Back from the rental firm that hires out walking inspection robots and exoskeletons. They want a geared servo joint actuator with its driver built in, about 1,000 a year. Their hirers let machines stumble and fall, and their own workshop has to turn them round overnight.

**What the joint must do**
- 25 N m rated at 150 rpm, which also holds 8.5 kg level at 0.3 m. 50 N m briefly, in a stumble.
- Full torque at full speed for up to a quarter of each minute.
- 500 N sideways and 300 N of outward pull at the output face.
- No more than 20 arcmin of play at the output.
- The limb must give way when pushed, with the power off.

**Room:** 135 mm across, 60 mm deep, 1.6 kg.

**What it meets**
- The host bolts to the rear face with ten M4 on a 106 mm circle. Its ring is open inside 85 mm, with a gap on one side for cables.
- The limb takes six M5 on a 36 mm circle, a 20 mm pilot and three 4 mm dowels on a 28 mm circle.
- 48 V, 480 W per joint, through an XT30 plug. RS485 runs from joint to joint on two-pin JST GH plugs.

**Use and service**
- Dry halls, 5 to 35 °C. No water or dust rating.
- Robots sit down before power-off, so no holding is needed then. At power-up the host can drive each limb gently to its stop.
- The workshop must change the driver with hand tools and no soldering iron, and set a joint's address without opening it.

It is a middle-priced product: they compare quotes, but a dead joint costs them a hire. We are a precision machine shop. At this volume we can't pay for casting dies, though one small, simple plastics mould is possible. We have no machine to grind tooth flanks.

# The design

**1. What the limb asks for**

25 N m at 150 rpm (15.7 rad/s) is 393 W, so a 480 W supply leaves 87 W for all losses. The stumble, 50 N m, sizes the load path. The quarter-minute duty sizes the cooling. Play and yielding decide the gearing.

**2. One 10:1 stage**

- *No gear.* At 12 kPa of air-gap shear, a rotor 110 mm across and 40 mm long gives 2π × 0.055² × 0.04 × 12,000 = 9 N m. Too little.
- *Strain wave, 50:1 or more.* The motor would run at 7,500 rpm, and its friction, multiplied by 50, would resist the limb's yielding.
- *Planetary, 6:1.* The motor needs 1.67 times the torque of a 10:1 drive, so 2.8 times the copper heat.
- *Planetary, 10:1.* With 90% efficiency the motor gives 25 / 10 / 0.9 = 2.8 N m at 1,500 rpm. I take this one.

**3. The gear sits inside the motor**

Gear and cage take 14.2 mm of height. Behind the motor they would make the unit 66 mm deep, against 60 allowed. They go into the stator's bore, and the unit is 52 mm deep.

That needs a large, short motor. An inner rotor with the same 100 mm gap has 12 mm of stator and 5.5 mm of wall outside it: 135 mm across, and by area about 1.8 kg. An outer rotor keeps the case at 120 mm.

The stator is 100 × 15 mm, so rated shear is 2.8 / (2π × 0.05² × 0.015) = 12 kPa, and 24 at peak. It has 36 slots and 42 magnets; so many poles allow a yoke of only 1.6 mm. They also mean 25 rev/s × 21 = 525 Hz in the iron, hence 0.2 mm sheets. I estimate 0.227 N m per ampere: 12.3 A rated, 25 A at peak.

**4. Sharing out the radius**

Teeth are module 0.6: sun 12, planets 48, ring 108, with planets on an 18 mm radius. The ring's tooth roots lie at 65.7 mm diameter and the stator's bore is 76 mm. The 5 mm between them is shared by a 2.7 mm ring rim and a boss wall of about 2.5 mm. Screws don't fit there. The ring is shrunk in, and three 2.5 mm pins in the seam key it. Alone they would carry the ring's 45 N m at 45 / 0.0355 / 3 = 420 N each.

The sun and planets are case-hardened 16MnCr5. Sun flanks see about 1,050 MPa at 25 N m. The ring's flanks see far less, so it is 42CrMo4 bought at 30 HRC; with no quench it stays round.

Tooth thinning gives (0.050 + 0.065) / 2 = 0.058 mm at 18 mm radius, or 11 arcmin. Needle play adds a few more.

**5. Planets held at both ends**

Each planet pin carries 25 / 3 / 0.018 = 463 N, and 926 N at peak. Held in the flange only, a 6 mm pin would slope by 0.0011 rad, 11 µm across the 10 mm face, and load one end of the teeth. So a cage with three posts is to support the far ends, though only once its 0.03 mm of play is taken up. That isn't shown yet: at peak, bending moves a pin's end by only 0.013 mm, and the play is 0.015 mm a side. Either the give of the aluminium seat proves enough to close it, which has to be calculated, or the cage's holes must be made closer. Each planet runs on a needle bearing between thrust washers.

**6. One bearing for the limb**

A crossed roller bearing, 50 × 66 × 8, takes side load, pull and tilt. Two 7 mm ball bearings would need 14 mm of height and a second aligned seat. A steel retainer with eight M3 screws clamps the outer ring, and an M48 × 0.75 nut the inner. Both rings stand proud of their seats, so a narrow bearing is clamped too. The inner ring slides onto the aluminium flange, because a pressed journal would swell it when warm.

**7. A case that opens at the front**

The rear face belongs to the host, so the housing is a cup closed by a front plate. Ten M2 screws hold the plate. Two 2 mm dowels centre the rear rotor bearing; should the screws slip, they take 50 / 0.05675 / 2 = 440 N each, 140 MPa of shear. The dowels are bonded, since a press fit would strain the 1.2 mm of metal between them and the rotor room.

**8. A driver that unplugs**

The board lies behind the rear wall. Soldered motor leads would tie it to the winding, so the leads end in two keyed plugs held in a moulded guard, which also keeps them off the rotor. Undo four cover screws and four board screws, and the board pulls off. The address switch sits under a window in the cover.

A magnet on the rotor shaft faces an angle chip under the board. Its reading repeats every 36° of output. The host's homing resolves that, so I spare a second sensor at the output.

**9. Getting the heat out**

The MOSFETs pass heat through a soft pad to the cover. The case has about 0.04 m² of surface; on a moving limb I estimate 0.7 W/K. A quarter of 87 W is 22 W, a rise of about 31 K.

In a 35 °C hall that makes the case 66 °C, which burns skin within seconds, and exoskeletons are worn: safe touch is missed. Before release, case and cover need a touch guard, made without a second mould, that leaves the address window, cover screws and plugs free. Two things have to be worked out:
- *Cooling:* a guard holds heat back, so whatever it leaves bare gets hotter than 66 °C. Cooling through it has to be tested.
- *The front:* the steel retainer lies only 1 mm below the output face, too little for a guard. Either the limb's foot covers it, which the rental firm has to tell us, or the output must stand further out.

**Making**
- *Housing, front plate, output flange, nut, cage:* turned from aluminium bar, then milled or drilled. At 1,000 a year this beats dies. Coaxial seats are cut in one chucking wherever they can be.
- *Driver cover:* milled, so its pocket's corners suit a 6 mm cutter.
- *Retainer, yoke:* turned from steel tube, zinc plated.
- *Sun, planets:* turned, hobbed, case hardened; bearing seats ground, flanks left as hobbed. The sun's journals lie below its tooth roots so that the hob runs out.
- *Ring gear:* turned from tube, broached, grooved.
- *Rotor hub:* turned, milled, spline broached.
- *Magnet holder:* turned brass.
- *Lead guard:* the one mould, two halves without slides.
- *Driver board:* FR4, etched, parts placed and reflowed. *Thermal pad:* die cut.
- *Bought:* bearings, pins, magnets, stator core, wire, connectors, screws.

**Assembly**
1. Press the ring pins into the front plate, warm it, drop in the ring gear.
2. Wind the stator and press it on.
3. Fit the output bearing and retainer from the front.
4. Press the planet pins into the flange to 13.4 mm proud; add wave washer and front rotor bearing; slide it in; tighten the nut.
5. Fit washers and planets, grease, screw on the cage.
6. Build the rotor and lower it in a guide, against the magnets' pull.
7. Screw down the guard's foot, lay in the leads, pot the plugs.
8. Close the housing; screw the guard's head to it.
9. Fit encoder magnet, standoffs, board and cover.

**Check against the brief**
- *25 N m at 150 rpm:* to be tested. I expect to need 44 V of the 45.6 V available.
- *8.5 kg at 0.3 m:* 8.5 × 9.81 × 0.3 = 25 N m; to be tested with the above. A long hold makes 28 W without pause, so the case would rise by 28 / 0.7 = 40 K, to 75 °C in a 35 °C hall. The rental firm has to say how long holds last.
- *50 N m:* to be tested. Pins and dowels carry it (the dowels' 140 MPa is the highest shear, and soft steel shears at about 240), but sun flanks reach 1,050 × √2 = 1,480 MPa on a case only 0.12 mm deep.
- *480 W:* 393 + 87 leaves no margin; to be tested.
- *Duty, at 35 °C:* to be tested. Continuous full power needs a metal link that draws heat away.
- *500 N and 300 N:* met. The tilt is 500 N × 9 mm = 4.5 N m, the pull 38 N per retainer screw and 30 N per front-plate screw; the bearing is rated in kilonewtons.
- *Play:* 11 arcmin plus the needles'; to be tested.
- *Yielding unpowered:* to be tested, with the windings shorted. At no speed may they brake the output with more than the gear's 50 N m.
- *Size:* met, 120 × 52 mm without the touch guard and the relay; with both it must stay within 135 × 60 mm.
- *Mass:* the pieces add up to about 1.45 kg; to be weighed with the touch guard and relay fitted.
- *Host, limb, power and bus connections:* met. Ten M4 on 106 mm, with a 72 mm cover inside the host's 85 mm opening; six M5 on 36 mm, a 20 mm pilot and three 4 mm dowels on 28 mm; one XT30 and two GH sockets, all facing one side.
- *Driver change, address setting:* met; a new board must then be calibrated to the rotor's angle.
- *Dry halls:* met. Window and plug openings are unsealed.
- *Price:* not costed; bought parts and machining hours must be priced before release.

There is no brake, so an unpowered limb falls. Robots sit down first, but a blown fuse gives no warning, so a gentle fall is missed: before release, the driver needs room for a relay that shorts the motor's windings when power fails, so that the limb sinks slowly and still yields to a push. Its contacts must close by themselves and carry 25 / 10 × 0.9 / 0.227 = 10 A while 25 N m pulls the limb down, and more in a fast push. How much more has to be worked out, and then whether such a relay fits into the 8 mm under the board or the cover must grow. The model still lacks the touch guard, the relay and the room for it.

Weak spots I accept: the cage's rim barely reaches the boss's mouth, so it covers the grease but doesn't seal it; and the host's M4 threads are cut straight into aluminium, 6 mm deep.

design.py (build123d, millimetres) builds the pieces and their assembly, and ends with product, the parts list, where each made piece names the folder of its shop programs. Its other words: bodies: what moves as one, the first standing still; joins: how the copies of a body hold; joints: a tree, each at 0 in the pose drawn; flexible: thin and springy; couples: gears, screws, belts and cables; cables: drawn only; order: each copy with the way it comes from, and how far; show: about six seconds of the product at work; stands: false if it is held, hung or bolted down; mounted: what a wall, door or bench holds; planet: wheels on a carrier; part_of: the larger machine; in_place: wound, tied or threaded where it sits; yearly: how many are made in a year; spec: the ratings, loads, sizes and flows of such a product; drives: what moves each axis; tools: tool points with their payload; tolerances: datums, sizes and fits that matter, by piece. Part 1 of 2:

FILE: design.py
"""Flat 48 V joint actuator: 36-slot outer-rotor motor, 10:1 planetary stage in the stator's bore, RS485 driver under the rear cover."""

from math import acos, cos, degrees, hypot, pi, radians, sin, sqrt, tan

from build123d import *


# ---------------------------------------------------------------- sizes
# Heights (Z_...) count from the output face. The coaxial pieces have their origin there, on the axis.
LEAD = 0.3  # lead-in chamfer of seats and spigots
SHRINK = 0.08  # interference of ring gear and yoke, which are fitted warm
PRESS = 0.03  # interference of the stator; the ring gear swells its seat by 0.05 more
BEARING_PRESS, BEARING_SLIP = 0.01, 0.01  # seats of fixed and of sliding bearing rings
SLIP, PLAY = 0.03, 0.1  # play of glued seats and of the large spigots
PIN_PRESS, PIN_SLIP = 0.02, 0.02  # reamed holes under and over a dowel
PITCH = {2: 0.4, 2.5: 0.45, 3: 0.5, 4: 0.7, 5: 0.8}  # ISO metric coarse
CLEAR = {2: 2.2, 2.2: 2.4, 2.5: 2.7, 3: 3.4, 4: 4.5}
SUNK_HEAD, SINK = {2.2: 4, 2.5: 4.7, 3: 5.5}, {2.2: 4.2, 2.5: 4.9, 3: 5.7}  # heads and countersinks of the thread-forming screw and of ISO 14581 M2.5 and M3

# Housing
BODY_D, BODY_H, REAR_EDGE_R = 120, 37, 1
Z_FRONT = 3  # the flange stands 3 proud of the front face
Z_REAR = Z_FRONT + BODY_H
MOUNT_M, MOUNT_N, MOUNT_PCD = 4, 10, 106
MOUNT_THREAD = 6  # blind, with a flat floor that keeps screws and dirt off the rotor
CAVITY_D, Z_RIM, RIM_D, Z_WALL = 109, 32, 96, 35  # rotor room, thick rim and thinner rear wall
HUB_BOSS_D, SHAFT_HOLE_D = 20, 10  # boss of the rear bearing
REGISTER_D, REGISTER_BORE, REGISTER_H, REGISTER_FLAT, REGISTER_R = 69.5, 52, 2, 27.7, 4
WAY_W, WAY_R, WAY_Y0, WAY_Y1, Z_WAY = 24, 5.5, 15, 58, 38  # room for the lead guard, up the wall and under the rear wall

# Front plate, output bearing and the two rings that clamp it
PLATE_D, Z_FLOOR, FLOOR_WAY_DEPTH, FLOOR_WAY_Y = 118, 7.5, 2.5, 41
RIM_SCREW_M, RIM_SCREW_N, RIM_SCREW_PCD, RIM_SCREW_L, RIM_THREAD = 2, 10, 113, 8, 6.5
SCALLOP_W, SCALLOP_DEPTH = 5, 2.1
CASE_PIN_D, CASE_PIN_L, CASE_PIN_PCD, CASE_PIN_ANGLES = 2, 8, 113.5, (18, 162)  # two dowels centre the rear bearing; the housing fits one way only
# The dowels stand midway between rotor room and spigot, with 1.2 of metal each side. Should the rim screws slip, they bear 50 N m at 140 MPa of shear.
BEARING_BORE, BEARING_D, BEARING_W, BEARING_INNER_D, BEARING_OUTER_BORE, BEARING_EDGE = 50, 66, 8, 57.8, 58.2, 0.5  # crossed rollers, size 5008; 0.12 narrower at most
INNER_LAND_D, OUTER_LAND_D = 53.5, 60.5  # the RA5008's shoulders, each on one ring only
RETAINER_D, RETAINER_T = 79, 4  # steel, half as thick as the bearing is wide
RETAINER_M, RETAINER_N, RETAINER_PCD, RETAINER_SCREW_L, RETAINER_THREAD = 3, 8, 72, 10, 6.5
NUT_M, NUT_PITCH, NUT_RELIEF, LABYRINTH = 48, 0.75, 0.4, 0.3  # ring nut M48 x 0.75 on the flange
NUT_HOLE_D, NUT_HOLE_N, NUT_HOLE_PCD, NUT_HOLE_DEPTH = 2.5, 4, 54.5, 2  # for a pin socket
UNDERCUT_D, UNDERCUT_W = 46.8, 1.6  # run-out of the nut's thread
Z_CLAMP = 1  # front face of retainer and nut
Z_BEARING = Z_CLAMP + RETAINER_T
Z_RECESS = Z_BEARING + 0.25  # the outer ring stands proud of this floor, so that the retainer always clamps it
Z_JOURNAL = Z_BEARING + 1.2  # the inner ring stands proud of the journal, so that the nut always clamps it
Z_RIB = Z_BEARING + BEARING_W
Z_DECK = Z_RIB + 1.5  # top of the rib and of the flange
BOSS_FOOT_D, Z_BOSS = 80, 26

# Planetary stage: 1 + 108 / 12 = 10
MODULE, PRESSURE_ANGLE, SHIFT = 0.6, 20, 0.5  # equal sliding, 2.5, at both ends of the sun's mesh; contact ratio 1.38; 1050 MPa at 25 N m
THINNING, RING_THINNING = 0.025, 0.04
CASE_DEPTH = 0.2 * MODULE  # of sun and planets: a tough core stays in the teeth up to their tips
SUN_TEETH, PLANET_TEETH, PLANET_N, FACE_W = 12, 48, 3, 10
RING_TEETH = SUN_TEETH + 2 * PLANET_TEETH
RATIO = 1 + RING_TEETH / SUN_TEETH
ORBIT_R = MODULE * (SUN_TEETH + PLANET_TEETH) / 2
SUN_TIP_D, SUN_ROOT_D = MODULE * (SUN_TEETH + 2 * SHIFT + 1.75), MODULE * (SUN_TEETH + 2 * SHIFT - 2.5)  # short tips keep a land of 0.27
PLANET_TIP_D, PLANET_ROOT_D = MODULE * (PLANET_TEETH - 2 * SHIFT + 2), MODULE * (PLANET_TEETH - 2 * SHIFT - 2.5)
RING_TIP_D, RING_ROOT_D = MODULE * (RING_TEETH - 2 * SHIFT - 1.5), MODULE * (RING_TEETH - 2 * SHIFT + 2.5)  # short tips clear the planets' fillets
RING_D, RING_STEP, RING_LAND = 71, 0.3, 6  # two lands, the rear one larger: neither grips until the grooves run on the pins
RING_PIN_D, RING_PIN_L, RING_PIN_N, RING_PIN_START, RING_GROOVE_D, RING_GROOVE_L = 2.5, 10, 3, 30, 2.56, 8
PIN_D, PIN_L, PIN_DEPTH, PIN_FIT = 6, 20, 6.6, 0.03  # h6 pins: so much tight in the flange and free in the cage
PIN_SEAT_DEPTH = 7.5  # the pins are pressed to their height, and the spare depth takes up their length's tolerance
NEEDLE_D, NEEDLE_W = 10, 9  # drawn cup needle bearing HK0609, which brings its own raceway
WASHER_D, WASHER_T, END_FLOAT = 12, 0.5, 0.2
LIGHTEN_D, LIGHTEN_N, LIGHTEN_PCD = 4, 6, 18
Z_GEAR = Z_DECK + WASHER_T
Z_GEAR_TOP = Z_GEAR + FACE_W

# Carrier: output flange and planet cage
OUT_M, OUT_N, OUT_PCD, OUT_THREAD = 5, 6, 36, 10
OUT_DOWEL_D, OUT_DOWEL_PCD, OUT_DOWEL_DEPTH = 4, 28, 8.5  # three blind holes 4 H7, between the planet pins
OUT_PILOT_D, OUT_PILOT_DEPTH = 20, 2.5
CAGE_D, CAGE_T, CAGE_EYE_D, POST_BORE, POCKET_D, PIN_STOP_D = 70.6, 3, 14.6, 29, 30.4, 4
POST_START = 180 / PLANET_N
POST_SCREW_M, POST_SCREW_R, POST_SCREW_L, POST_THREAD, POST_HEAD_D, POST_HEAD_DEPTH = 4, 21, 16, 7.2, 7.4, 4.2
Z_CAGE = Z_GEAR_TOP + WASHER_T + END_FLOAT
Z_CAGE_TOP = Z_CAGE + CAGE_T
Z_PIN = Z_DECK - PIN_DEPTH
Z_PIN_STOP = Z_PIN + PIN_L + 0.1  # the cage's shoulder keeps each pin out of the rotor

# Motor
STATOR_D, STATOR_H, STATOR_BORE, Z_STATOR, SLOTS = 100, 15, 76, 11, 36  # bore 76 leaves a rim to the ring gear and a wall to the boss
BACK_IRON, TOOTH_W, SHOE_T, SLOT_MOUTH = 2.5, 3.4, 1.2, 2
COIL_R0, COIL_R1, COIL_T0, COIL_T1 = 40.8, 48.4, 1.7, 2.2  # 14 turns of 0.8 wire; twelve coils in series to a phase, in delta
POLES, AIR_GAP, MAGNET_T, MAGNET_ARC, YOKE_D, Z_YOKE = 42, 0.4, 2, 7, 108, 10.5
MAGNET_BORE = STATOR_D + 2 * AIR_GAP
YOKE_BORE = MAGNET_BORE + 2 * MAGNET_T
Z_STATOR_TOP = Z_STATOR + STATOR_H
FINGER_H, FINGER_GAP = 3, 6.5  # fingers on the hub set the magnets' pitch, with 0.1 of play
Z_SPOKE, SPOKE_T, SPOKE_W, SPOKE_N = 29.3, 2, 8, 6
WINDOW_R0, WINDOW_R1, WINDOW_CORNER, HUB_D, Z_HUB_TOP = 16, 46, 5.5, 14, 32.9
COLLAR_D, COLLAR_H = 8.5, 0.6  # shuts the hub in between the sun's shoulder and the rear bearing's inner ring

# Sun shaft, its bearings and the encoder magnet
BALL_BORE, BALL_D, BALL_W, BALL_INNER_D, BALL_OUTER_BORE = 6, 13, 5, 8.2, 8.7  # ball bearing 686, with shields
JOURNAL_D = BALL_BORE + BEARING_PRESS / 2  # k5; it stays under the sun's root, so that the hob runs out
SPLINE_D, SPLINE_BORE = 7.8, 6.5  # the sun's teeth with shortened tips
WAVE_BORE, WAVE_D, WAVE_T, WAVE_H, WAVE_BITE = 9.6, 12.4, 0.15, 0.6, 0.04
Z_FRONT_BALL, Z_REAR_BALL = Z_DECK - BALL_W, 33
Z_WAVE, Z_SEAT = Z_FRONT_BALL - WAVE_H, Z_REAR_BALL + BALL_W
STUB_D, STUB_L, HOLDER_D, SENSE_D, SENSE_T, SENSE_GAP, CHIP_H = 4, 3.5, 8, 6, 2.5, 1, 1.75

# Driver cover; its heights count from the rear face
COVER_D, COVER_H, COVER_EDGE, COVER_M, COVER_PCD = 72, 12, 0.5, 2.5, 64
COVER_BORE, COVER_T, COVER_SCREW_L, LOBE_R, POCKET_R = 67, 1, 16, 3.2, 3.2
COVER_LEAD = 0.4  # chamfer of the seat's mouth, which clears the radius at the register's foot
RECESS_Y, RECESS_W, RECESS_R, HORN_R, FRONT_WALL = 28.4, 30, 2.5, 1, 0.8
LAMP_X = 9.4  # a side-looking LED behind its notch
NOTCHES = [(0, 28, 8), (0, 7.6, 10.9), (LAMP_X, 2.2, 10.2)]  # x, width, height: for the plugs, the service socket and the lamp
SWITCH_Y, SWITCH_WINDOW, SWITCH_WINDOW_R = -10.7, (5.8, 7.1), 0.8

BOARD_D, BOARD_T, BOARD_FLAT, BOARD_NOTCH_R, STANDOFF_H, BOARD_M = 66, 1, 27.3, 4.2, 8, 2
STANDOFFS = [(-17, -16), (17, -16), (-22.5, 14), (22.5, 14)]  # two behind the plugs, two at the ends of the MOSFETs' row
STANDOFF_STUD, STANDOFF_THREAD, STANDOFF_SEAT_D = 4, 5, 7.5
Z_BOARD = Z_REAR + STANDOFF_H
Z_SENSE = Z_BOARD - CHIP_H - SENSE_GAP
PLUG_Y, PLUG_PITCH, PLUG_LEG, PLUG_ANCHOR = -28.7, 5, 13.1, (5.5, 3.1)  # XT30PW-M: mouth, contact pitch, legs and anchors behind the mouth
BUS_X, BUS_Y, SERVICE_Y = 10, -26.7, -26.6  # mouths of the JST GH and JST SUR sockets
BRIDGE_PITCH, FET_X, FET_Y, FET_SIZE = 13, 3.1, 15, (5, 6, 1)  # three half bridges
FETS = [(k * BRIDGE_PITCH + side * FET_X, FET_Y) for k in (-1, 0, 1) for side in (-1, 1)]
PAD_SIZE, PAD_R = (37, 7, 1.5), 1  # putty-soft: it flows to the gap of 1 +-0.35 between MOSFETs and cover, and keeps no force on the board

# Motor leads and their two keyed plugs, which stand upright in the guard's head; the board plugs onto them
PHASE_D, NTC_D, PHASE_LANES, NTC_LANES = 1.6, 0.8, (-3.6, -1.4, 0.8), (3, 4.4)  # x of each lead on its way up the wall
HEAD_Y, MOTOR_X, NTC_X = 27.3, -3.5, 6.5
MOTOR_SHELL, MOTOR_PITCH, MOTOR_BASE_H, MOTOR_CUP, MOTOR_HOLE = (11.5, 5.2, 7.7), 3.5, 3, (2.2, 2.7), 1.9  # Amass MR30
NTC_SHELL, NTC_PITCH, NTC_BASE_H, NTC_OFFSET, NTC_HOLE = (5.9, 4.5, 6), 2, 1.7, 0.55, 0.75  # JST PH
MATE_GAP, LEG_H = 0.3, 0.8  # the board seats on its standoffs before a plug bottoms; the sockets' legs are clipped over the board
Z_MOTOR_PLUG = Z_BOARD - MOTOR_SHELL[2] - MATE_GAP - MOTOR_BASE_H
Z_NTC_PLUG = Z_BOARD - NTC_SHELL[2] - MATE_GAP - NTC_BASE_H

# Lead guard: a moulded channel, screwed to the front plate at its foot and to the rear wall at its head
GUARD_Y, GUARD_T, GUARD_BACK, GUARD_INNER_R, GUARD_FILLET, DRAFT = 55, 1, 57.8, 1.8, 0.4, 0.6  # 1 clear of the yoke
GUARD_W, TRAY_W, RAIL_T, FLARE_Y = 14.4, 22.2, 1.9, (35, 47)  # at the height of the foot; the rails narrow upward
Z_GUARD, Z_SKIRT, Z_ARM, ARM_T, Z_HEAD = Z_FLOOR - FLOOR_WAY_DEPTH, 9.3, 32.7, 1.5, 41.6
HEAD_SIZE, HEAD_R, HEAD_PLAY, PLUG_PLAY = (21.2, 7.8), 1.5, 0.15, 0.3  # play a side: of the head in the rear wall, and of the plugs in their soft bed
GUARD_M, GUARD_SCREW_L, GUARD_PILOT_D, GUARD_BOSS_D, TOE_H = 2.2, 6, 1.8, 5, 4.5
HEAD_SCREW_AT, FOOT_SCREW_AT = (7, 20), (9.5, 51)
TOE = [(7.3, 48.6), (11.7, 48.6), (11.7, 53.5), (9.5, 56.6), (6.5, 57.5), (6.5, 55.5), (7.3, 55.5)]
LEAD_BEND = 3.1  # the leads' bends have a radius of so many diameters
Z_LEAD = Z_ARM + ARM_T + PHASE_D / 2 + PLAY


# ---------------------------------------------------------------- helpers
def polar(r, angle):
    return r * cos(radians(angle)), r * sin(radians(angle))


def circle_of(r, count, start=0):
    return [polar(r, start + k * 360 / count) for k in range(count)]


def chamfered(profile):
    """The (diameter, z) corners of a turned profile; a third number chamfers that corner."""
    points = []
    for k, (d, z, *edge) in enumerate(profile):
        if not edge:
            points.append((d, z))
            continue
        for near in (profile[k - 1], profile[(k + 1) % len(profile)]):
            share = edge[0] / hypot((near[0] - d) / 2, near[1] - z)
            points.append((d + (near[0] - d) * share, z + (near[1] - z) * share))
    return points


def turned(profile):
    """The half section of a turned piece, to be revolved about z."""
    return Face(Wire.make_polygon([(d / 2, 0, z) for d, z in chamfered(profile)]))


def sleeve(bore, d, z0, z1, edge=LEAD):
    return [(bore, z0, edge), (d, z0, edge), (d, z1, edge), (bore, z1, edge)]


def rounded(sketch, radius):
    """The outline with all its outer corners rounded."""
    return Face(sketch.face().outer_wire().offset_2d(-radius).offset_2d(radius))


def drilled(d, depth):
    """A blind hole with the drill's point, from z = 0 downward."""
    return Solid.revolve(turned([(0, 0), (d, 0), (d, -depth), (0, -depth - 0.3 * d)]), 360, Axis.Z)


def core_depth(m, thread):
    return round(thread + 1.5 * PITCH[m] + 0.1, 1)


def tapped(m, thread, point=0.3):
    """A blind tapped hole, from z = 0 downward; point is the drill's, as a share of its diameter."""
    core, depth = m - PITCH[m], core_depth(m, thread)
    return Solid.revolve(turned([(0, 0), (m, 0), (m, -thread), (core, -thread), (core, -depth), (0, -depth - point * core)]), 360, Axis.Z)


def from_front(z):
    """The plane of a face that looks toward the output, for holes that go up from it."""
    return Plane((0, 0, z), x_dir=(1, 0, 0), z_dir=(0, 0, -1))


def flank(teeth, shift, root_d, tip_d, thinning):
    """(radius, half angle of the tooth) along an involute flank, from the root to the tip."""
    alpha = radians(PRESSURE_ANGLE)
    base = MODULE * teeth / 2 * cos(alpha)
    half = (pi / 2 + 2 * shift * tan(alpha) - thinning / MODULE) / teeth + tan(alpha) - alpha
    start = max(base, root_d / 2)
    radii = [start + (tip_d / 2 - start) * share for share in (0, 0.15, 0.4, 0.7, 1)]
    points = [(r, degrees(half - tan(acos(base / r)) + acos(base / r))) for r in radii]
    return [(root_d / 2, points[0][1])] * (start > root_d / 2) + points


def toothed(teeth, points):
    """The outline of a spur gear with a tooth on +x."""
    edges, step = [], 360 / teeth
    (root, foot), (tip, land) = points[0], points[-1]
    for middle in (k * step for k in range(teeth)):
        for side in (-1, 1):
            p = [polar(r, middle + side * half) for r, half in points]
            if len(p) > 5:  # radial below the base circle
                edges += [Edge.make_line(*p[:2]), Edge.make_three_point_arc(*p[1:4]), Edge.make_three_point_arc(*p[3:])]
            else:
                edges.append(Edge.make_three_point_arc(*p[::2]))
        edges.append(Edge.make_three_point_arc(*(polar(tip, middle + a) for a in (-land, 0, land))))
        edges.append(Edge.make_three_point_arc(*(polar(root, middle + a) for a in (foot, step / 2, step - foot))))
    return Face(Wire(edges))


SUN_FLANK = flank(SUN_TEETH, SHIFT, SUN_ROOT_D, SUN_TIP_D + 0.1, THINNING)  # runs on past the turned tips
PLANET_FLANK = flank(PLANET_TEETH, -SHIFT, PLANET_ROOT_D, PLANET_TIP_D, THINNING)
RING_FLANK = flank(RING_TEETH, -SHIFT, RING_TIP_D, RING_ROOT_D, -RING_THINNING)  # the gaps of the ring
SPLINE_FLANK = flank(SUN_TEETH, SHIFT, SPLINE_BORE, SPLINE_D - PIN_PRESS, THINNING)  # the gaps of the hub, tight on the tips

MOUNT_HOLES = circle_of(MOUNT_PCD / 2, MOUNT_N)
RIM_SCREWS = circle_of(RIM_SCREW_PCD / 2, RIM_SCREW_N)
CASE_PINS = [polar(CASE_PIN_PCD / 2, angle) for angle in CASE_PIN_ANGLES]
RETAINER_SCREWS = circle_of(RETAINER_PCD / 2, RETAINER_N, 180 / RETAINER_N)
NUT_HOLES = circle_of(NUT_HOLE_PCD / 2, NUT_HOLE_N)
RING_PINS = circle_of(RING_D / 2, RING_PIN_N, RING_PIN_START)
PLANETS = circle_of(ORBIT_R, PLANET_N)
OUT_HOLES = circle_of(OUT_PCD / 2, OUT_N, 180 / OUT_N)
POST_SCREWS = circle_of(POST_SCREW_R, PLANET_N, POST_START)
OUT_DOWELS = circle_of(OUT_DOWEL_PCD / 2, PLANET_N, POST_START)
COVER_SCREWS = circle_of(COVER_PCD / 2, 4, 45)
HEAD_SCREWS, FOOT_SCREWS = ([(-x, y), (x, y)] for x, y in (HEAD_SCREW_AT, FOOT_SCREW_AT))
PHASE_PINS = [(MOTOR_X + k * MOTOR_PITCH, HEAD_Y) for k in (-1, 0, 1)]
NTC_PINS = [(NTC_X + side * NTC_PITCH / 2, HEAD_Y + NTC_OFFSET) for side in (-1, 1)]
PLUG_LEGS = [(side * PLUG_PITCH / 2, PLUG_Y + PLUG_LEG) for side in (-1, 1)]
PLUG_ANCHORS = [(side * PLUG_ANCHOR[0], PLUG_Y + PLUG_ANCHOR[1]) for side in (-1, 1)]


# ---------------------------------------------------------------- case
Z_REGISTER = Z_REAR + REGISTER_H
CASE_PIN_DEPTH = CASE_PIN_L / 2
HOUSING_INSIDE = [(PLATE_D, Z_FRONT, LEAD), (PLATE_D, Z_FLOOR), (CAVITY_D, Z_FLOOR, LEAD), (CAVITY_D, Z_RIM), (RIM_D, Z_RIM), (RIM_D, Z_REAR_BALL),
                  (BALL_D + BEARING_SLIP, Z_REAR_BALL, LEAD), (BALL_D + BEARING_SLIP, Z_SEAT), (SHAFT_HOLE_D, Z_SEAT)]
HOUSING_TOP = [(SHAFT_HOLE_D, Z_REAR), (REGISTER_BORE, Z_REAR), (REGISTER_BORE, Z_REGISTER, LEAD), (REGISTER_D - PLAY, Z_REGISTER, LEAD), (REGISTER_D - PLAY, Z_REAR)]
HOUSING = HOUSING_INSIDE + HOUSING_TOP + [(BODY_D, Z_REAR), (BODY_D, Z_FRONT, LEAD)]


def lead_way(width, y0, y1, corner):
    with BuildSketch(mode=Mode.PRIVATE) as way:
        with Locations((0, (y0 + y1) / 2)):
            RectangleRounded(width, y1 - y0, corner)
    return way.sketch


def head_slot():
    """The slot in the rear wall that takes the lead guard's head."""
    return lead_way(HEAD_SIZE[0] + 2 * HEAD_PLAY, HEAD_Y - HEAD_SIZE[1] / 2 - HEAD_PLAY, HEAD_Y + HEAD_SIZE[1] / 2 + HEAD_PLAY, HEAD_R + HEAD_PLAY)


REGISTER_CORNER = (sqrt(((REGISTER_D - PLAY) / 2 - REGISTER_R) ** 2 - (REGISTER_FLAT - REGISTER_R) ** 2), REGISTER_R - REGISTER_FLAT)  # centre of the radius at the flat's end


def make_housing():
    with BuildPart() as housing:
        revolve(turned(HOUSING), Axis.Z)
        fillet(housing.edges().filter_by_position(Axis.Z, Z_REAR, Z_REAR).sort_by(SortBy.LENGTH)[-1], REAR_EDGE_R)
        x, y = REGISTER_CORNER
        with BuildSketch(Plane.XY.offset(Z_REAR)):  # flat of the register, with round ends
            Polygon((-x, y), (-2 * x, 2 * y), (2 * x, 2 * y), (x, y), align=None)
            with Locations((0, y)):
                SlotCenterToCenter(2 * x, 2 * REGISTER_R, mode=Mode.SUBTRACT)
        extrude(amount=REGISTER_H, mode=Mode.SUBTRACT)
        with BuildSketch(Plane.XY.offset(Z_REAR_BALL)):  # thinner rear wall
            Circle(RIM_D / 2)
            Circle(HUB_BOSS_D / 2, mode=Mode.SUBTRACT)
        extrude(amount=Z_WALL - Z_REAR_BALL, mode=Mode.SUBTRACT)
        with BuildSketch(Plane.XY.offset(Z_FLOOR)):  # lead way
            add(lead_way(WAY_W, WAY_Y0, WAY_Y1, WAY_R))
        extrude(amount=Z_WAY - Z_FLOOR, mode=Mode.SUBTRACT)
        with BuildSketch(Plane.XY.offset(Z_WAY)):
            add(head_slot())
        extrude(amount=Z_REGISTER - Z_WAY, mode=Mode.SUBTRACT)
        with Locations(Plane.XY.offset(Z_REAR)):
            with Locations(*MOUNT_HOLES):
                add(tapped(MOUNT_M, MOUNT_THREAD, point=0), mode=Mode.SUBTRACT)
                CounterSinkHole(MOUNT_M / 2, MOUNT_M / 2 + 0.2, MOUNT_THREAD, 90)
            with Locations(*HEAD_SCREWS):
                CounterSinkHole(CLEAR[GUARD_M] / 2, SINK[GUARD_M] / 2, Z_REAR - Z_WAY, 90)
        with Locations(Plane.XY.offset(Z_REGISTER)):
            with Locations(*COVER_SCREWS):
                Hole(COVER_M / 2, Z_REGISTER - Z_WALL)
            with Locations(*STANDOFFS):
                CounterBoreHole(BOARD_M / 2, STANDOFF_SEAT_D / 2, REGISTER_H, Z_REGISTER - Z_WALL)
        add([Pos(x, y) * from_front(Z_FLOOR).location * tapped(RIM_SCREW_M, RIM_THREAD) for x, y in RIM_SCREWS], mode=Mode.SUBTRACT)
        add([Pos(x, y) * from_front(Z_FLOOR).location * drilled(CASE_PIN_D + PIN_SLIP, CASE_PIN_DEPTH + 1) for x, y in CASE_PINS], mode=Mode.SUBTRACT)
    return housing.part


def cover_outline():
    with BuildSketch(mode=Mode.PRIVATE) as outline:
        Circle(COVER_D / 2)
        with Locations((0, -RECESS_Y)):
            Rectangle(RECESS_W, COVER_D, align=(Align.CENTER, Align.MAX), mode=Mode.SUBTRACT)
        horns = outline.vertices().group_by(Axis.Y)[0]
        fillet(horns, HORN_R)
        fillet(outline.vertices().filter_by_position(Axis.Y, -RECESS_Y - 0.01, -RECESS_Y + 0.01), RECESS_R)
    return outline.sketch


def cover_pocket():
    with BuildSketch(mode=Mode.PRIVATE) as pocket:
        Circle(COVER_BORE / 2)
        with Locations((0, FRONT_WALL - RECESS_Y)):
            Rectangle(COVER_D, COVER_D, align=(Align.CENTER, Align.MAX), mode=Mode.SUBTRACT)
        with Locations(*COVER_SCREWS):
            Circle(LOBE_R, mode=Mode.SUBTRACT)
    return rounded(pocket.sketch, POCKET_R)


def cover_seat():
    """The recess that takes the housing's register."""
    with BuildSketch(mode=Mode.PRIVATE) as seat:
        Circle(REGISTER_D / 2)
        with Locations((0, -REGISTER_FLAT - 2 * PLAY)):
            Rectangle(COVER_D, COVER_D, align=(Align.CENTER, Align.MAX), mode=Mode.SUBTRACT)
        fillet(seat.vertices().group_by(Axis.Y)[0], POCKET_R)
    return seat.sketch


def switch_window():
    with BuildSketch(mode=Mode.PRIVATE) as window:
        with Locations((0, SWITCH_Y)):
            RectangleRounded(*SWITCH_WINDOW, SWITCH_WINDOW_R)
    return window.sketch


def make_driver_cover():
    with BuildPart() as cover:
        extrude(cover_outline(), COVER_H)
        chamfer(cover.edges().group_by(Axis.Z)[-1], COVER_EDGE)
        extrude(cover_pocket(), COVER_H - COVER_T, dir=(0, 0, 1), mode=Mode.SUBTRACT)
        extrude(cover_seat(), REGISTER_H, mode=Mode.SUBTRACT)
        chamfer(cover.faces().sort_by(Axis.Z)[0].inner_wires()[0].edges(), COVER_LEAD)
        with BuildSketch(Plane.XZ.offset(BOARD_FLAT)):
            for x, width, height in NOTCHES:
                with Locations((x, 0)):
                    Rectangle(width, height, align=(Align.CENTER, Align.MIN))
        extrude(amount=COVER_D / 2 - BOARD_FLAT, mode=Mode.SUBTRACT)
        with BuildSketch(Plane.XY.offset(COVER_H)):
            add(switch_window())
        extrude(amount=-COVER_T, mode=Mode.SUBTRACT)
        with Locations(Plane.XY.offset(COVER_H)), Locations(*COVER_SCREWS):
            CounterSinkHole(CLEAR[COVER_M] / 2, SINK[COVER_M] / 2, COVER_H, 90)
    return cover.part


PLATE_FRONT_BORE = [(RETAINER_D, Z_FRONT, LEAD), (RETAINER_D, Z_RECESS), (BEARING_D - BEARING_PRESS, Z_RECESS, LEAD), (BEARING_D - BEARING_PRESS, Z_RIB), (OUTER_LAND_D, Z_RIB)]
Z_RING_STEP = Z_DECK + RING_LAND
PLATE_REAR_BORE = [(OUTER_LAND_D, Z_DECK), (RING_D, Z_DECK), (RING_D, Z_RING_STEP - 2 * LEAD), (RING_D + RING_STEP, Z_RING_STEP - LEAD), (RING_D + RING_STEP, Z_BOSS, LEAD)]
PLATE_OUTSIDE = [(STATOR_BORE + PRESS, Z_BOSS, 0.5), (STATOR_BORE + PRESS, Z_STATOR), (BOSS_FOOT_D, Z_STATOR), (BOSS_FOOT_D, Z_FLOOR),
                 (PLATE_D - PLAY, Z_FLOOR, LEAD), (PLATE_D - PLAY, Z_FRONT, LEAD)]
FRONT_PLATE = PLATE_FRONT_BORE + PLATE_REAR_BORE + PLATE_OUTSIDE
Z_RING_PIN = Z_DECK + RING_GROOVE_L - RING_PIN_L - 0.2  # the pins stand in full holes below the ring gear, and in the seam above
RING_PIN_DEPTH = Z_BOSS - Z_RING_PIN + 0.5


def make_front_plate():
    with BuildPart() as plate:
        revolve(turned(FRONT_PLATE), Axis.Z)
        with BuildSketch(Plane.XY.offset(Z_FRONT)):  # scallops for the screw heads
            with PolarLocations(RIM_SCREW_PCD / 2, RIM_SCREW_N):
                SlotCenterPoint((SCALLOP_W, 0), (0, 0), SCALLOP_W)
        extrude(amount=SCALLOP_DEPTH, mode=Mode.SUBTRACT)
        with BuildSketch(Plane.XY.offset(Z_FLOOR)):  # lead way
            add(lead_way(WAY_W, FLOOR_WAY_Y, PLATE_D / 2 + 2 * WAY_R, WAY_R))
        extrude(amount=-FLOOR_WAY_DEPTH, mode=Mode.SUBTRACT)
        with Locations(Plane.XY.offset(Z_FLOOR)):
            with Locations(*RIM_SCREWS):
                Hole(CLEAR[RIM_SCREW_M] / 2, Z_FLOOR)
            with Locations(*CASE_PINS):
                Hole((CASE_PIN_D + PIN_SLIP) / 2, Z_FLOOR)
        with Locations(Plane.XY.offset(Z_BOSS)), Locations(*RING_PINS):
            add(drilled(RING_PIN_D - PIN_PRESS, RING_PIN_DEPTH), mode=Mode.SUBTRACT)
        with Locations(from_front(Z_FRONT)), Locations(*[(x, -y) for x, y in FOOT_SCREWS]):
            CounterSinkHole(CLEAR[GUARD_M] / 2, SINK[GUARD_M] / 2, Z_GUARD - Z_FRONT, 90)
        add([Pos(x, y) * from_front(Z_RECESS).location * tapped(RETAINER_M, RETAINER_THREAD) for x, y in RETAINER_SCREWS], mode=Mode.SUBTRACT)
    return plate.part


RETAINER = sleeve(OUTER_LAND_D, RETAINER_D - PLAY, Z_CLAMP, Z_BEARING)


def make_bearing_retainer():
    with BuildPart() as retainer:
        revolve(turned(RETAINER), Axis.Z)
        with Locations(from_front(Z_CLAMP)), Locations(*RETAINER_SCREWS):
            CounterSinkHole(CLEAR[RETAINER_M] / 2, SINK[RETAINER_M] / 2, RETAINER_T, 90)
    return retainer.part


# ---------------------------------------------------------------- lead guard
def lean(height):
    return height * tan(radians(DRAFT))


def guard_plan(inset, y0, y1):
    """The guard from above: a wide tray at the plugs, narrow where it runs down the wall."""
    side = [(TRAY_W / 2 - inset, y0), (TRAY_W / 2 - inset, FLARE_Y[0]), (GUARD_W / 2 - inset, FLARE_Y[1]), (GUARD_W / 2 - inset, y1)]
    return Face(Wire.make_polygon(side + [(-x, y) for x, y in reversed(side)]))


def guard_hull():
    with BuildPart(mode=Mode.PRIVATE) as hull:
        extrude(Pos(Z=Z_GUARD) * guard_plan(0, HEAD_Y - HEAD_SIZE[1] / 2 - 0.5, GUARD_BACK), Z_WAY - Z_GUARD, taper=DRAFT)
    return hull.part


def rotor_room():
    """What the guard leaves free for the rotor."""
    with BuildPart(mode=Mode.PRIVATE) as room:
        with BuildSketch(Plane.YZ) as side:
            Polygon((0, Z_GUARD), (GUARD_Y + lean(Z_ARM - Z_GUARD), Z_GUARD), (GUARD_Y, Z_ARM), (0, Z_ARM), align=None)
            fillet(side.vertices().group_by(Axis.Y)[-1].sort_by(Axis.X)[-1], GUARD_INNER_R)
        extrude(amount=TRAY_W, both=True)
    return room.part


def lead_channel():
    """Open to the wall and upward, so that the leads are laid in, and round wherever they bend."""
    y, z, far = GUARD_Y + GUARD_T, Z_ARM + ARM_T, GUARD_BACK + 2
    with BuildPart(mode=Mode.PRIVATE) as channel:
        with BuildSketch(Plane.YZ) as side:
            Polygon((0, z), (y, z), (y + lean(z - Z_SKIRT), Z_SKIRT), (GUARD_Y, Z_SKIRT), (GUARD_Y, Z_GUARD), (far, Z_GUARD), (far, Z_HEAD), (0, Z_HEAD), align=None)
            for height, radius in ((z, (LEAD_BEND - 0.7) * PHASE_D), (Z_SKIRT, 0.7 * GUARD_T)):
                fillet(side.vertices().filter_by_position(Axis.Y, height - 0.01, height + 0.01).sort_by(Axis.X)[-1], radius)
        extrude(amount=TRAY_W, both=True)
        extrude(Pos(Z=Z_HEAD) * guard_plan(RAIL_T - lean(Z_HEAD - Z_GUARD), HEAD_Y + HEAD_SIZE[1] / 2, far), Z_GUARD - Z_HEAD, taper=DRAFT, mode=Mode.INTERSECT)
        floor = channel.edges().filter_by_position(Axis.Z, Z_SKIRT + 0.01, z + 0.01)
        fillet([e for e in floor if abs(e.center().X) > 1 and e.center().Y < GUARD_BACK], GUARD_FILLET)
    return channel.part


def foot_gate():
    """The opening between the rails' ends, where the leads come in from the winding."""
    with BuildPart(mode=Mode.PRIVATE) as gate:
        with BuildSketch(Plane.XY.offset(Z_GUARD)), Locations((0, GUARD_Y)):
            Rectangle(GUARD_W - 2 * RAIL_T + 0.5, WAY_W / 2)
        extrude(amount=Z_SKIRT - Z_GUARD, taper=DRAFT)
    return gate.part


def plug_well(x, width):
    """The room under a plug for its leads, open to the channel."""
    with BuildPart(mode=Mode.PRIVATE) as well:
        with BuildSketch(Plane.XY.offset(Z_HEAD)), Locations((x, HEAD_Y - 2)):
            Rectangle(width, HEAD_SIZE[1], align=(Align.CENTER, Align.MIN))
        extrude(amount=Z_ARM + ARM_T - Z_HEAD, taper=DRAFT)
        fillet([e for e in well.edges() if e.center().Z < Z_HEAD - 1], GUARD_FILLET)
    return well.part


PLUG_SEATS = [(MOTOR_X, MOTOR_SHELL, Z_MOTOR_PLUG), (NTC_X, NTC_SHELL, Z_NTC_PLUG)]
LEDGE = 0.9  # under each end of a plug


def make_lead_guard():
    """Carries the leads past the rotor and holds their plugs; with it the motor is wired before the housing goes on."""
    x, y = HEAD_SCREW_AT
    with BuildPart() as guard:
        add(guard_hull())
        fillet(guard.edges().group_by(Axis.Z)[-1].sort_by(Axis.Y)[-1], WAY_R)
        add([rotor_room(), lead_channel(), foot_gate()], mode=Mode.SUBTRACT)
        with BuildSketch(Plane.XY.offset(Z_WAY)), Locations((0, HEAD_Y - PLAY)):  # head
            RectangleRounded(HEAD_SIZE[0], HEAD_SIZE[1] - 2 * PLAY, HEAD_R)
        extrude(amount=Z_HEAD - Z_WAY, taper=DRAFT)
        chamfer(guard.edges().group_by(Axis.Z)[-1], LEAD)
        with BuildSketch(Plane.XY.offset(Z_ARM)):  # shelf under the head's bosses
            with Locations((0, y)):
                SlotCenterToCenter(2 * x, GUARD_BOSS_D + 3 * GUARD_FILLET)
                Rectangle(2 * x + GUARD_BOSS_D + 3 * GUARD_FILLET, HEAD_Y - y, align=(Align.CENTER, Align.MIN))
        extrude(amount=ARM_T)
        with BuildSketch(Plane.XY.offset(Z_ARM + ARM_T)), Locations(*HEAD_SCREWS):
            Circle(GUARD_BOSS_D / 2)
        extrude(amount=Z_WAY - Z_ARM - ARM_T, taper=DRAFT)
        fillet([e for e in guard.edges() if e.is_closed and e.center().Z < Z_WAY - 1], GUARD_FILLET)
        with BuildSketch(Plane.XY.offset(Z_ARM + ARM_T)), Locations(*HEAD_SCREWS):  # a rib ties each boss to the head
            Rectangle(ARM_T, HEAD_Y - HEAD_SIZE[1] / 2 - y, align=(Align.CENTER, Align.MIN))
        extrude(amount=Z_WAY - Z_ARM - ARM_T, taper=DRAFT)
        with BuildSketch(Plane.XY.offset(Z_GUARD)) as toes:
            Polygon(*TOE, align=None)
            fillet(toes.vertices().group_by(Axis.Y)[0], HEAD_R)
            mirror(about=Plane.YZ)
        extrude(amount=TOE_H, dir=(0, 0, 1), taper=DRAFT)
        for x, (length, width, _), z in PLUG_SEATS:
            with BuildSketch(Plane.XY.offset(Z_HEAD)), Locations((x, HEAD_Y)):
                RectangleRounded(length + 2 * PLUG_PLAY, width + 2 * PLUG_PLAY, PLUG_PLAY)
            extrude(amount=z - Z_HEAD, taper=DRAFT, mode=Mode.SUBTRACT)
            add(plug_well(x, length - 2 * LEDGE), mode=Mode.SUBTRACT)
        with Locations(*HEAD_SCREWS, *FOOT_SCREWS):
            Hole(GUARD_PILOT_D / 2)
    return guard.part


def make_lead_seal():
    """Soft polyurethane, poured into the guard's tray: it beds the plugs, covers the solder cups and takes the leads' pull."""
    with BuildPart() as seal:
        add([lead_channel(), plug_well(MOTOR_X, MOTOR_SHELL[0] - 2 * LEDGE)])
        Box(TRAY_W, 2 * FLARE_Y[0] - 1, 2 * Z_MOTOR_PLUG, mode=Mode.INTERSECT)
        with Locations(Plane.XY.offset(Z_MOTOR_PLUG)), Locations(*PHASE_PINS):
            Hole(MOTOR_CUP[0] / 2, MOTOR_CUP[1])
        for d, pins in ((PHASE_D, PHASE_PINS), (NTC_D, NTC_PINS)):
            with BuildSketch(Plane.XZ.offset(-HEAD_Y)), Locations(*[(x, Z_LEAD) for x, y in pins]):
                Circle(d / 2)
            extrude(amount=HEAD_Y - FLARE_Y[0], mode=Mode.SUBTRACT)
    return seal.part


# ---------------------------------------------------------------- reducer
FLANGE_BORE = [(BALL_D + BEARING_SLIP, Z_DECK, LEAD), (BALL_D + BEARING_SLIP, Z_WAVE), (SHAFT_HOLE_D, Z_WAVE),
               (SHAFT_HOLE_D, OUT_PILOT_DEPTH), (OUT_PILOT_D, OUT_PILOT_DEPTH), (OUT_PILOT_D, 0, LEAD)]
OUT_JOURNAL_D = BEARING_BORE - BEARING_SLIP  # 50 g6 for the RA5008: the warm aluminium grows into its thin inner ring
FLANGE_OUTSIDE = [(NUT_M, 0, 0.6), (NUT_M, Z_JOURNAL), (OUT_JOURNAL_D, Z_JOURNAL, LEAD), (OUT_JOURNAL_D, Z_RIB), (INNER_LAND_D, Z_RIB), (INNER_LAND_D, Z_DECK, LEAD)]
FLANGE = FLANGE_BORE + FLANGE_OUTSIDE
Z_UNDERCUT = Z_JOURNAL - UNDERCUT_W


def make_output_flange():
    """Slides into the output bearing from the rear, up to its shoulder; the ring nut draws it tight."""
    with BuildPart() as flange:
        revolve(turned(FLANGE), Axis.Z)
        revolve(turned([(UNDERCUT_D, Z_UNDERCUT), (NUT_M, Z_UNDERCUT), (NUT_M, Z_JOURNAL), (UNDERCUT_D, Z_JOURNAL)]), Axis.Z, mode=Mode.SUBTRACT)
        with Locations(Plane.XY.offset(Z_DECK)):
            with Locations(*PLANETS):
                Hole((PIN_D - PIN_FIT) / 2, PIN_SEAT_DEPTH)
            with Locations(*POST_SCREWS):
                add(tapped(POST_SCREW_M, POST_THREAD), mode=Mode.SUBTRACT)
        with Locations(from_front(0)):
            with Locations(*OUT_HOLES):
                add(tapped(OUT_M, OUT_THREAD), mode=Mode.SUBTRACT)
            with Locations(*OUT_DOWELS):
                add(drilled(OUT_DOWEL_D, OUT_DOWEL_DEPTH), mode=Mode.SUBTRACT)
    return flange.part


NUT_D = OUTER_LAND_D - 2 * LABYRINTH
NUT = [(NUT_M, Z_CLAMP), (NUT_D, Z_CLAMP), (NUT_D, Z_BEARING - NUT_RELIEF, LEAD), (INNER_LAND_D, Z_BEARING - NUT_RELIEF), (INNER_LAND_D, Z_BEARING), (NUT_M, Z_BEARING, 0.2)]


def make_ring_nut():
    """Clamps the output bearing's inner ring all round, whatever its width, and runs closely in the retainer."""
    with BuildPart() as nut:
        revolve(turned(NUT), Axis.Z)
        with Locations(from_front(Z_CLAMP)), Locations(*NUT_HOLES):
            add(drilled(NUT_HOLE_D, NUT_HOLE_DEPTH), mode=Mode.SUBTRACT)
    return nut.part


CAGE_BORE = [(POST_BORE, Z_DECK), (POST_BORE, Z_CAGE), (CAGE_EYE_D, Z_CAGE), (CAGE_EYE_D, Z_CAGE_TOP)]
CAGE_OUTSIDE = [(CAGE_D, Z_CAGE_TOP, LEAD), (CAGE_D, Z_CAGE, LEAD), (INNER_LAND_D, Z_CAGE), (INNER_LAND_D, Z_DECK, LEAD)]
CAGE = CAGE_BORE + CAGE_OUTSIDE


def make_planet_cage():
    """Rear carrier plate with three posts, screwed hard onto the flange; the planet pins are its only dowels."""
    with BuildPart() as cage:
        revolve(turned(CAGE), Axis.Z)
        with BuildSketch(Plane.XY.offset(Z_CAGE)):
            with Locations(*PLANETS):
                Circle(POCKET_D / 2)
        extrude(amount=Z_DECK - Z_CAGE, mode=Mode.SUBTRACT)
        with Locations(from_front(Z_CAGE)), Locations(*PLANETS):
            CounterBoreHole(PIN_STOP_D / 2, (PIN_D + PIN_FIT) / 2, Z_PIN_STOP - Z_CAGE, CAGE_T)
        with Locations(Plane.XY.offset(Z_CAGE_TOP)), Locations(*POST_SCREWS):
            CounterBoreHole(CLEAR[POST_SCREW_M] / 2, POST_HEAD_D / 2, POST_HEAD_DEPTH, Z_CAGE_TOP - Z_DECK)
    return cage.part


RING_GROOVE_START = RING_PIN_START + 180 / RING_TEETH  # the ring is fitted half a tooth turned
RING = [(RING_TIP_D, Z_DECK), (RING_D + SHRINK, Z_DECK, 0.5), (RING_D + SHRINK, Z_RING_STEP), (RING_D + RING_STEP + SHRINK, Z_RING_STEP + LEAD),
        (RING_D + RING_STEP + SHRINK, Z_GEAR_TOP, LEAD), (RING_TIP_D, Z_GEAR_TOP)]


def make_ring_gear():
    """Its grooves open to the front: they slide down the pins, and their ends shut the pins in."""
    with BuildPart() as ring:
        revolve(turned(RING), Axis.Z)
        extrude(toothed(RING_TEETH, RING_FLANK), Z_GEAR_TOP, dir=(0, 0, 1), mode=Mode.SUBTRACT)
        with BuildSketch(Plane.XY.offset(Z_DECK)), PolarLocations(RING_D / 2, RING_PIN_N, RING_GROOVE_START):
            SlotCenterPoint((RING_PIN_D, 0), (0, 0), RING_GROOVE_D)
        extrude(amount=RING_GROOVE_L, mode=Mode.SUBTRACT)
    return ring.part


CUP_SEAT_D = NEEDLE_D - BEARING_PRESS  # N6
PLANET = [(CUP_SEAT_D, 0, LEAD), (PLANET_TIP_D, 0), (PLANET_TIP_D, FACE_W), (CUP_SEAT_D, FACE_W, LEAD)]


def make_planet():
    with BuildPart() as planet:
        extrude(toothed(PLANET_TEETH, PLANET_FLANK), FACE_W, dir=(0, 0, 1))
        Hole(CUP_SEAT_D / 2)
        chamfer([e for e in planet.edges().filter_by(GeomType.CIRCLE) if e.is_closed], LEAD)
        with PolarLocations(LIGHTEN_PCD / 2, LIGHTEN_N):
            Hole(LIGHTEN_D / 2)
    return planet.part


Z_STUB = Z_SEAT - 0.2  # the magnet holder bears on the inner ring, not on this step
SUN = [(0, Z_FRONT_BALL), (JOURNAL_D, Z_FRONT_BALL, LEAD), (JOURNAL_D, Z_DECK), (SPLINE_D, Z_DECK), (SUN_TIP_D, Z_GEAR), (SUN_TIP_D, Z_STATOR_TOP), (SPLINE_D, Z_STATOR_TOP),
       (SPLINE_D, Z_REAR_BALL, LEAD), (JOURNAL_D, Z_REAR_BALL), (JOURNAL_D, Z_STUB, LEAD), (STUB_D - SLIP, Z_STUB), (STUB_D - SLIP, Z_STUB + STUB_L, LEAD), (0, Z_STUB + STUB_L)]


def make_sun_shaft():
    with BuildPart() as sun:
        revolve(turned(SUN), Axis.Z)
        with BuildSketch(Plane.XY.offset(Z_DECK)):
            Circle(SUN_TIP_D)
            add(toothed(SUN_TEETH, SUN_FLANK), mode=Mode.SUBTRACT)
        extrude(amount=Z_REAR_BALL - Z_DECK, mode=Mode.SUBTRACT)
    return sun.part


# ---------------------------------------------------------------- motor
Z_SPOKE_TOP = Z_SPOKE + SPOKE_T
Z_FINGER = Z_STATOR_TOP - FINGER_H
HUB_FRONT = [(YOKE_BORE - PLAY, Z_FINGER, LEAD), (YOKE_BORE - PLAY, Z_STATOR_TOP + PLAY), (YOKE_BORE + SHRINK, Z_STATOR_TOP + PLAY + LEAD), (YOKE_BORE + SHRINK, Z_SPOKE), (YOKE_D, Z_SPOKE)]
HUB_REAR = [(YOKE_D, Z_SPOKE_TOP, LEAD), (HUB_D, Z_SPOKE_TOP), (HUB_D, Z_HUB_TOP - COLLAR_H, LEAD),
            (COLLAR_D + 2 * COLLAR_H, Z_HUB_TOP - COLLAR_H), (COLLAR_D, Z_HUB_TOP), (SPLINE_BORE, Z_HUB_TOP)]
HUB = [(SPLINE_BORE, Z_FINGER)] + HUB_FRONT + HUB_REAR


def hub_window():
    """One window between two spokes, about +x."""
    with BuildSketch(mode=Mode.PRIVATE) as window:
        Circle(WINDOW_R1)
        Circle(WINDOW_R0, mode=Mode.SUBTRACT)
        with Locations((SPOKE_W / 2 / sin(pi / SPOKE_N), 0)):
            Polygon((0, 0), polar(YOKE_D, -180 / SPOKE_N), polar(YOKE_D, 180 / SPOKE_N), align=None, mode=Mode.INTERSECT)
        fillet([v for v in window.vertices() if v.X > 2 * WINDOW_R0 and abs(v.Y) > 1], WINDOW_CORNER)
        fillet([v for v in window.vertices() if v.X < 2 * WINDOW_R0 and abs(v.Y) > 1], WINDOW_CORNER)
    return window.sketch


def make_rotor_hub():
    with BuildPart() as hub:
        revolve(turned(HUB), Axis.Z)
        with BuildSketch(Plane.XY.offset(Z_FINGER)):  # leaves a finger between each two magnets
            Circle(MAGNET_BORE / 2)
            with PolarLocations(MAGNET_BORE / 2, POLES):
                Rectangle(3 * MAGNET_T, FINGER_GAP)
        extrude(amount=FINGER_H, mode=Mode.SUBTRACT)
        with BuildSketch(Plane.XY.offset(Z_STATOR_TOP)):  # room for the coils and the cage
            Circle(MAGNET_BORE / 2)
            Circle(HUB_D / 2, mode=Mode.SUBTRACT)
        extrude(amount=Z_SPOKE - Z_STATOR_TOP, mode=Mode.SUBTRACT)
        window = hub_window()
        with BuildSketch():
            with PolarLocations(0, SPOKE_N):
                add(window)
            add(toothed(SUN_TEETH, SPLINE_FLANK))
        extrude(amount=Z_HUB_TOP, mode=Mode.SUBTRACT)
    return hub.part


YOKE = sleeve(YOKE_BORE, YOKE_D, Z_YOKE, Z_SPOKE)


def make_rotor_yoke():
    with BuildPart() as yoke:
        revolve(turned(YOKE), Axis.Z)
    return yoke.part


def make_magnet():
    with BuildPart() as magnet:
        revolve(Rot(Z=-MAGNET_ARC / 2) * turned([(MAGNET_BORE, 0), (YOKE_BORE - 2 * SLIP, 0), (YOKE_BORE - 2 * SLIP, STATOR_H), (MAGNET_BORE, STATOR_H)]), Axis.Z, MAGNET_ARC)
    return magnet.part


def make_stator_stack():
    with BuildPart() as stack:
        with BuildSketch():
            Circle(STATOR_D / 2)
            Circle(STATOR_D / 2 - SHOE_T, mode=Mode.SUBTRACT)
            with PolarLocations(STATOR_D / 2, SLOTS, 180 / SLOTS):
                Rectangle(4 * SHOE_T, SLOT_MOUTH, mode=Mode.SUBTRACT)
            with PolarLocations(STATOR_BORE / 2, SLOTS):
                Rectangle((STATOR_D - STATOR_BORE - SHOE_T) / 2, TOOTH_W, align=(Align.MIN, Align.CENTER))
            Circle(STATOR_BORE / 2 + BACK_IRON)
            Circle(STATOR_BORE / 2, mode=Mode.SUBTRACT)
        extrude(amount=STATOR_H)
    return stack.part


def make_coil():
    """Wound round the tooth on +x, fuller where the slot widens."""
    with BuildPart() as coil:
        for r, build in ((COIL_R0, COIL_T0), (COIL_R1, COIL_T1)):
            with BuildSketch(Plane.YZ.offset(r)):
                RectangleRounded(TOOTH_W + 2 * build, STATOR_H + 2 * COIL_T1, build)
        loft()
        Box(STATOR_D, TOOTH_W, STATOR_H, mode=Mode.SUBTRACT)
    return coil.part


def make_thermistor():
    with BuildPart() as bead:
        Box(2.5, 2, 1, align=(Align.CENTER, Align.CENTER, Align.MAX))
    return bead.part


Z_HOLDER = Z_SEAT

HOLDER = [(STUB_D, Z_HOLDER, LEAD), (HOLDER_D, Z_HOLDER, LEAD), (HOLDER_D, Z_SENSE, LEAD), (SENSE_D + SLIP, Z_SENSE), (SENSE_D + SLIP, Z_SENSE - SENSE_T), (STUB_D, Z_SENSE - SENSE_T)]


def make_magnet_holder():
    with BuildPart() as holder:
        revolve(turned(HOLDER), Axis.Z)
    return holder.part


# ---------------------------------------------------------------- driver
def board_outline():
    with BuildSketch(mode=Mode.PRIVATE) as outline:
        Circle(BOARD_D / 2)
        with Locations((0, -BOARD_FLAT)):
            Rectangle(BOARD_D, BOARD_D, align=(Align.CENTER, Align.MAX), mode=Mode.SUBTRACT)
        with Locations(*COVER_SCREWS):
            Circle(BOARD_NOTCH_R, mode=Mode.SUBTRACT)
    return rounded(outline.sketch, POCKET_R - 1)


def make_driver_board():
    with BuildPart() as board:
        extrude(board_outline(), BOARD_T, dir=(0, 0, 1))
        for places, d in ((STANDOFFS, CLEAR[BOARD_M]), (PLUG_LEGS, 1.9), (PLUG_ANCHORS, 1), (PHASE_PINS, MOTOR_HOLE), (NTC_PINS, NTC_HOLE)):
            with Locations(*places):
                Hole(d / 2)
    return board.part


HANGING = (Align.CENTER, Align.MIN, Align.MAX)  # under the board, mouth at y = 0
STANDING = (Align.CENTER, Align.CENTER, Align.MIN)


def make_power_plug():
    """XT30PW-M shell: keyed by two cut corners, with an ear on each side."""
    width, length, height, wall = 9.9, 9, 5, 0.6
    with BuildPart() as plug:
        Box(width, length, height, align=HANGING)
        fillet(plug.edges().filter_by(Axis.Y), 0.6)
        with Locations((0, PLUG_ANCHOR[1] - 1, 0)):
            Box(13.3, 2, 2.4, align=HANGING)
        with BuildSketch(Plane.XZ) as mouth:
            with Locations((0, -height / 2)):
                Rectangle(width - 2 * wall, height - 2 * wall)
            chamfer(mouth.vertices().group_by(Axis.X)[-1], 1)
        extrude(amount=-6.5, mode=Mode.SUBTRACT)
        with BuildSketch(Plane.XZ):
            with Locations((-PLUG_PITCH / 2, -height / 2), (PLUG_PITCH / 2, -height / 2)):
                Circle(0.8)
        extrude(amount=-length, mode=Mode.SUBTRACT)
        with Locations(*[(side * PLUG_ANCHOR[0], PLUG_ANCHOR[1]) for side in (-1, 1)]):
            Cylinder(0.45, BOARD_T + 0.5, align=STANDING)
    return plug.part


def make_power_contact():
    """A split gold pin of the XT30, with its leg bent up into the board."""
    with BuildPart() as contact:
        with BuildLine(Plane.YZ):
            FilletPolyline((6.5, -2.5), (PLUG_LEG, -2.5), (PLUG_LEG, BOARD_T + 0.6), radius=1.5)
        with BuildSketch(Plane.XZ.offset(-6.5)):
            with Locations((0, -2.5)):
                Circle(0.8)
        sweep()
        with Locations((0, 6.5, -2.5)):
            Cylinder(1, 5.8, rotation=(90, 0, 0), align=STANDING)
        fillet(contact.edges().sort_by(Axis.Y)[0], 0.7)
        with Locations((0, 0, -2.5)):
            Box(0.25, 8, 3, mode=Mode.SUBTRACT)
            Box(3, 8, 0.25, mode=Mode.SUBTRACT)
    return contact.part


def make_bus_socket():
    """JST SM02B-GHS-TB."""
    with BuildPart() as socket:
        Box(5.75, 4.05, 4.25, align=HANGING)
        for x, z, width, height in ((0, -0.5, 4.1, 1.7), (0, -2.5, 2.2, 1), (-2, -3.1, 0.7, 0.4), (2, -3.1, 0.7, 0.4)):
            with Locations((x, 0, z)):
                Box(width, 3.2, height, align=HANGING, mode=Mode.SUBTRACT)
        with Locations((-0.625, 0.8, -1.1), (0.625, 0.8, -1.1)):
            Box(0.25, 2.6, 0.6, align=HANGING)
    return socket.part


def make_service_socket():
    """JST SM06B-SURS-TF."""
    with BuildPart() as socket:
        Box(7, 2.7, 1.75, align=(Align.CENTER, Align.MIN, Align.MIN))
        with Locations((0, 0, 1.45)):
            Box(5, 2, 1.1, align=HANGING, mode=Mode.SUBTRACT)
    return socket.part


def make_address_switch():
    """Omron A6H: four slide switches at 1.27 pitch, low enough to stay under the cover's ceiling."""
    with BuildPart() as switch:
        Box(4.5, 6.35, 1.55, align=STANDING)
        with GridLocations(0, 1.27, 1, 4):
            Box(6.7, 0.4, 0.4, align=STANDING)
        with Locations((0, 0, 1.15)), GridLocations(0, 1.27, 1, 4):
            Box(2.4, 0.8, 1, align=STANDING, mode=Mode.SUBTRACT)
            with Locations((-0.6, 0)):
                Box(0.8, 0.6, 0.4, align=STANDING)
    return switch.part


def keyed(shell, inset):
    """The outline of a plug or socket, keyed by two cut corners."""
    with BuildSketch(mode=Mode.PRIVATE) as outline:
        Rectangle(shell[0] - 2 * inset, shell[1] - 2 * inset)
        chamfer(outline.vertices().group_by(Axis.X)[-1], shell[1] / 4 - 0.6 * inset)
    return outline.sketch


def make_socket(shell, pins, pin_d, leg_d):
    """An upright socket that hangs under the board."""
    with BuildPart() as socket:
        extrude(keyed(shell, 0), -shell[2])
        extrude(Pos(Z=-1.2) * keyed(shell, 0.5), -shell[2], mode=Mode.SUBTRACT)
        with Locations(*pins):
            Cylinder(pin_d / 2, shell[2] - 1.5, align=(Align.CENTER, Align.CENTER, Align.MAX))
            Cylinder(leg_d / 2, BOARD_T + LEG_H, align=STANDING)
    return socket.part


def make_plug(shell, pins, pin_d, base_h, cup=None):
    """The plug for that socket, standing on its base, with solder cups below or crimped contacts inside."""
    with BuildPart() as plug:
        extrude(keyed(shell, 0), base_h)
        extrude(keyed(shell, 0.55), base_h + shell[2] - 1.2)
        chamfer(plug.edges().group_by(Axis.Z)[-1], LEAD)
        with Locations(*[(x, y, base_h) for x, y in pins]):
            Cylinder(pin_d / 2 + 0.01, shell[2], align=STANDING, mode=Mode.SUBTRACT)
        if cup:
            with Locations(*pins):
                Cylinder(cup[0] / 2, cup[1], align=(Align.CENTER, Align.CENTER, Align.MAX))
    return plug.part


MOTOR_CONTACTS = [(x - MOTOR_X, y - HEAD_Y) for x, y in PHASE_PINS]
NTC_CONTACTS = [(x - NTC_X, y - HEAD_Y) for x, y in NTC_PINS]


def make_motor_socket():
    return make_socket(MOTOR_SHELL, MOTOR_CONTACTS, 2, 1.6)


def make_motor_plug():
    return make_plug(MOTOR_SHELL, MOTOR_CONTACTS, 2, MOTOR_BASE_H, MOTOR_CUP)


def make_sensor_socket():
    return make_socket(NTC_SHELL, NTC_CONTACTS, 0.5, 0.5)


def make_sensor_plug():
    return make_plug(NTC_SHELL, NTC_CONTACTS, 0.5, NTC_BASE_H)


def make_mosfet():
    with BuildPart() as fet:
        Box(*FET_SIZE, align=STANDING)
    return fet.part


def make_thermal_pad():
    with BuildPart() as pad:
        with BuildSketch():
            RectangleRounded(*PAD_SIZE[:2], PAD_R)
        extrude(amount=PAD_SIZE[2])
    return pad.part


# ---------------------------------------------------------------- standard parts
def make_ring(bore, d, width, edge=LEAD):
    with BuildPart() as ring:
        revolve(turned(sleeve(bore, d, 0, width, edge) if edge else [(bore, 0), (d, 0), (d, width), (bore, width)]), Axis.Z)
    return ring.part


def make_pin(d, length, edge):
    with BuildPart() as pin:
        Cylinder(d / 2, length, align=STANDING)
        chamfer(pin.edges().filter_by(GeomType.CIRCLE), edge)
    return pin.part


def make_needle_bearing():
    """A drawn cup with ten needles."""
    lip, race = PIN_D + 0.6, NEEDLE_D - 1
    with BuildPart() as bearing:
        revolve(turned([(lip, 0), (NEEDLE_D, 0, LEAD), (NEEDLE_D, NEEDLE_W, LEAD), (lip, NEEDLE_W), (lip, NEEDLE_W - 1), (race, NEEDLE_W - 1), (race, 1), (lip, 1)]), Axis.Z)
        with Locations((0, 0, NEEDLE_W / 2)), PolarLocations((PIN_D + race) / 4 + BEARING_SLIP, 10):
            Cylinder((race - PIN_D) / 4, NEEDLE_W - 2)
    return bearing.part
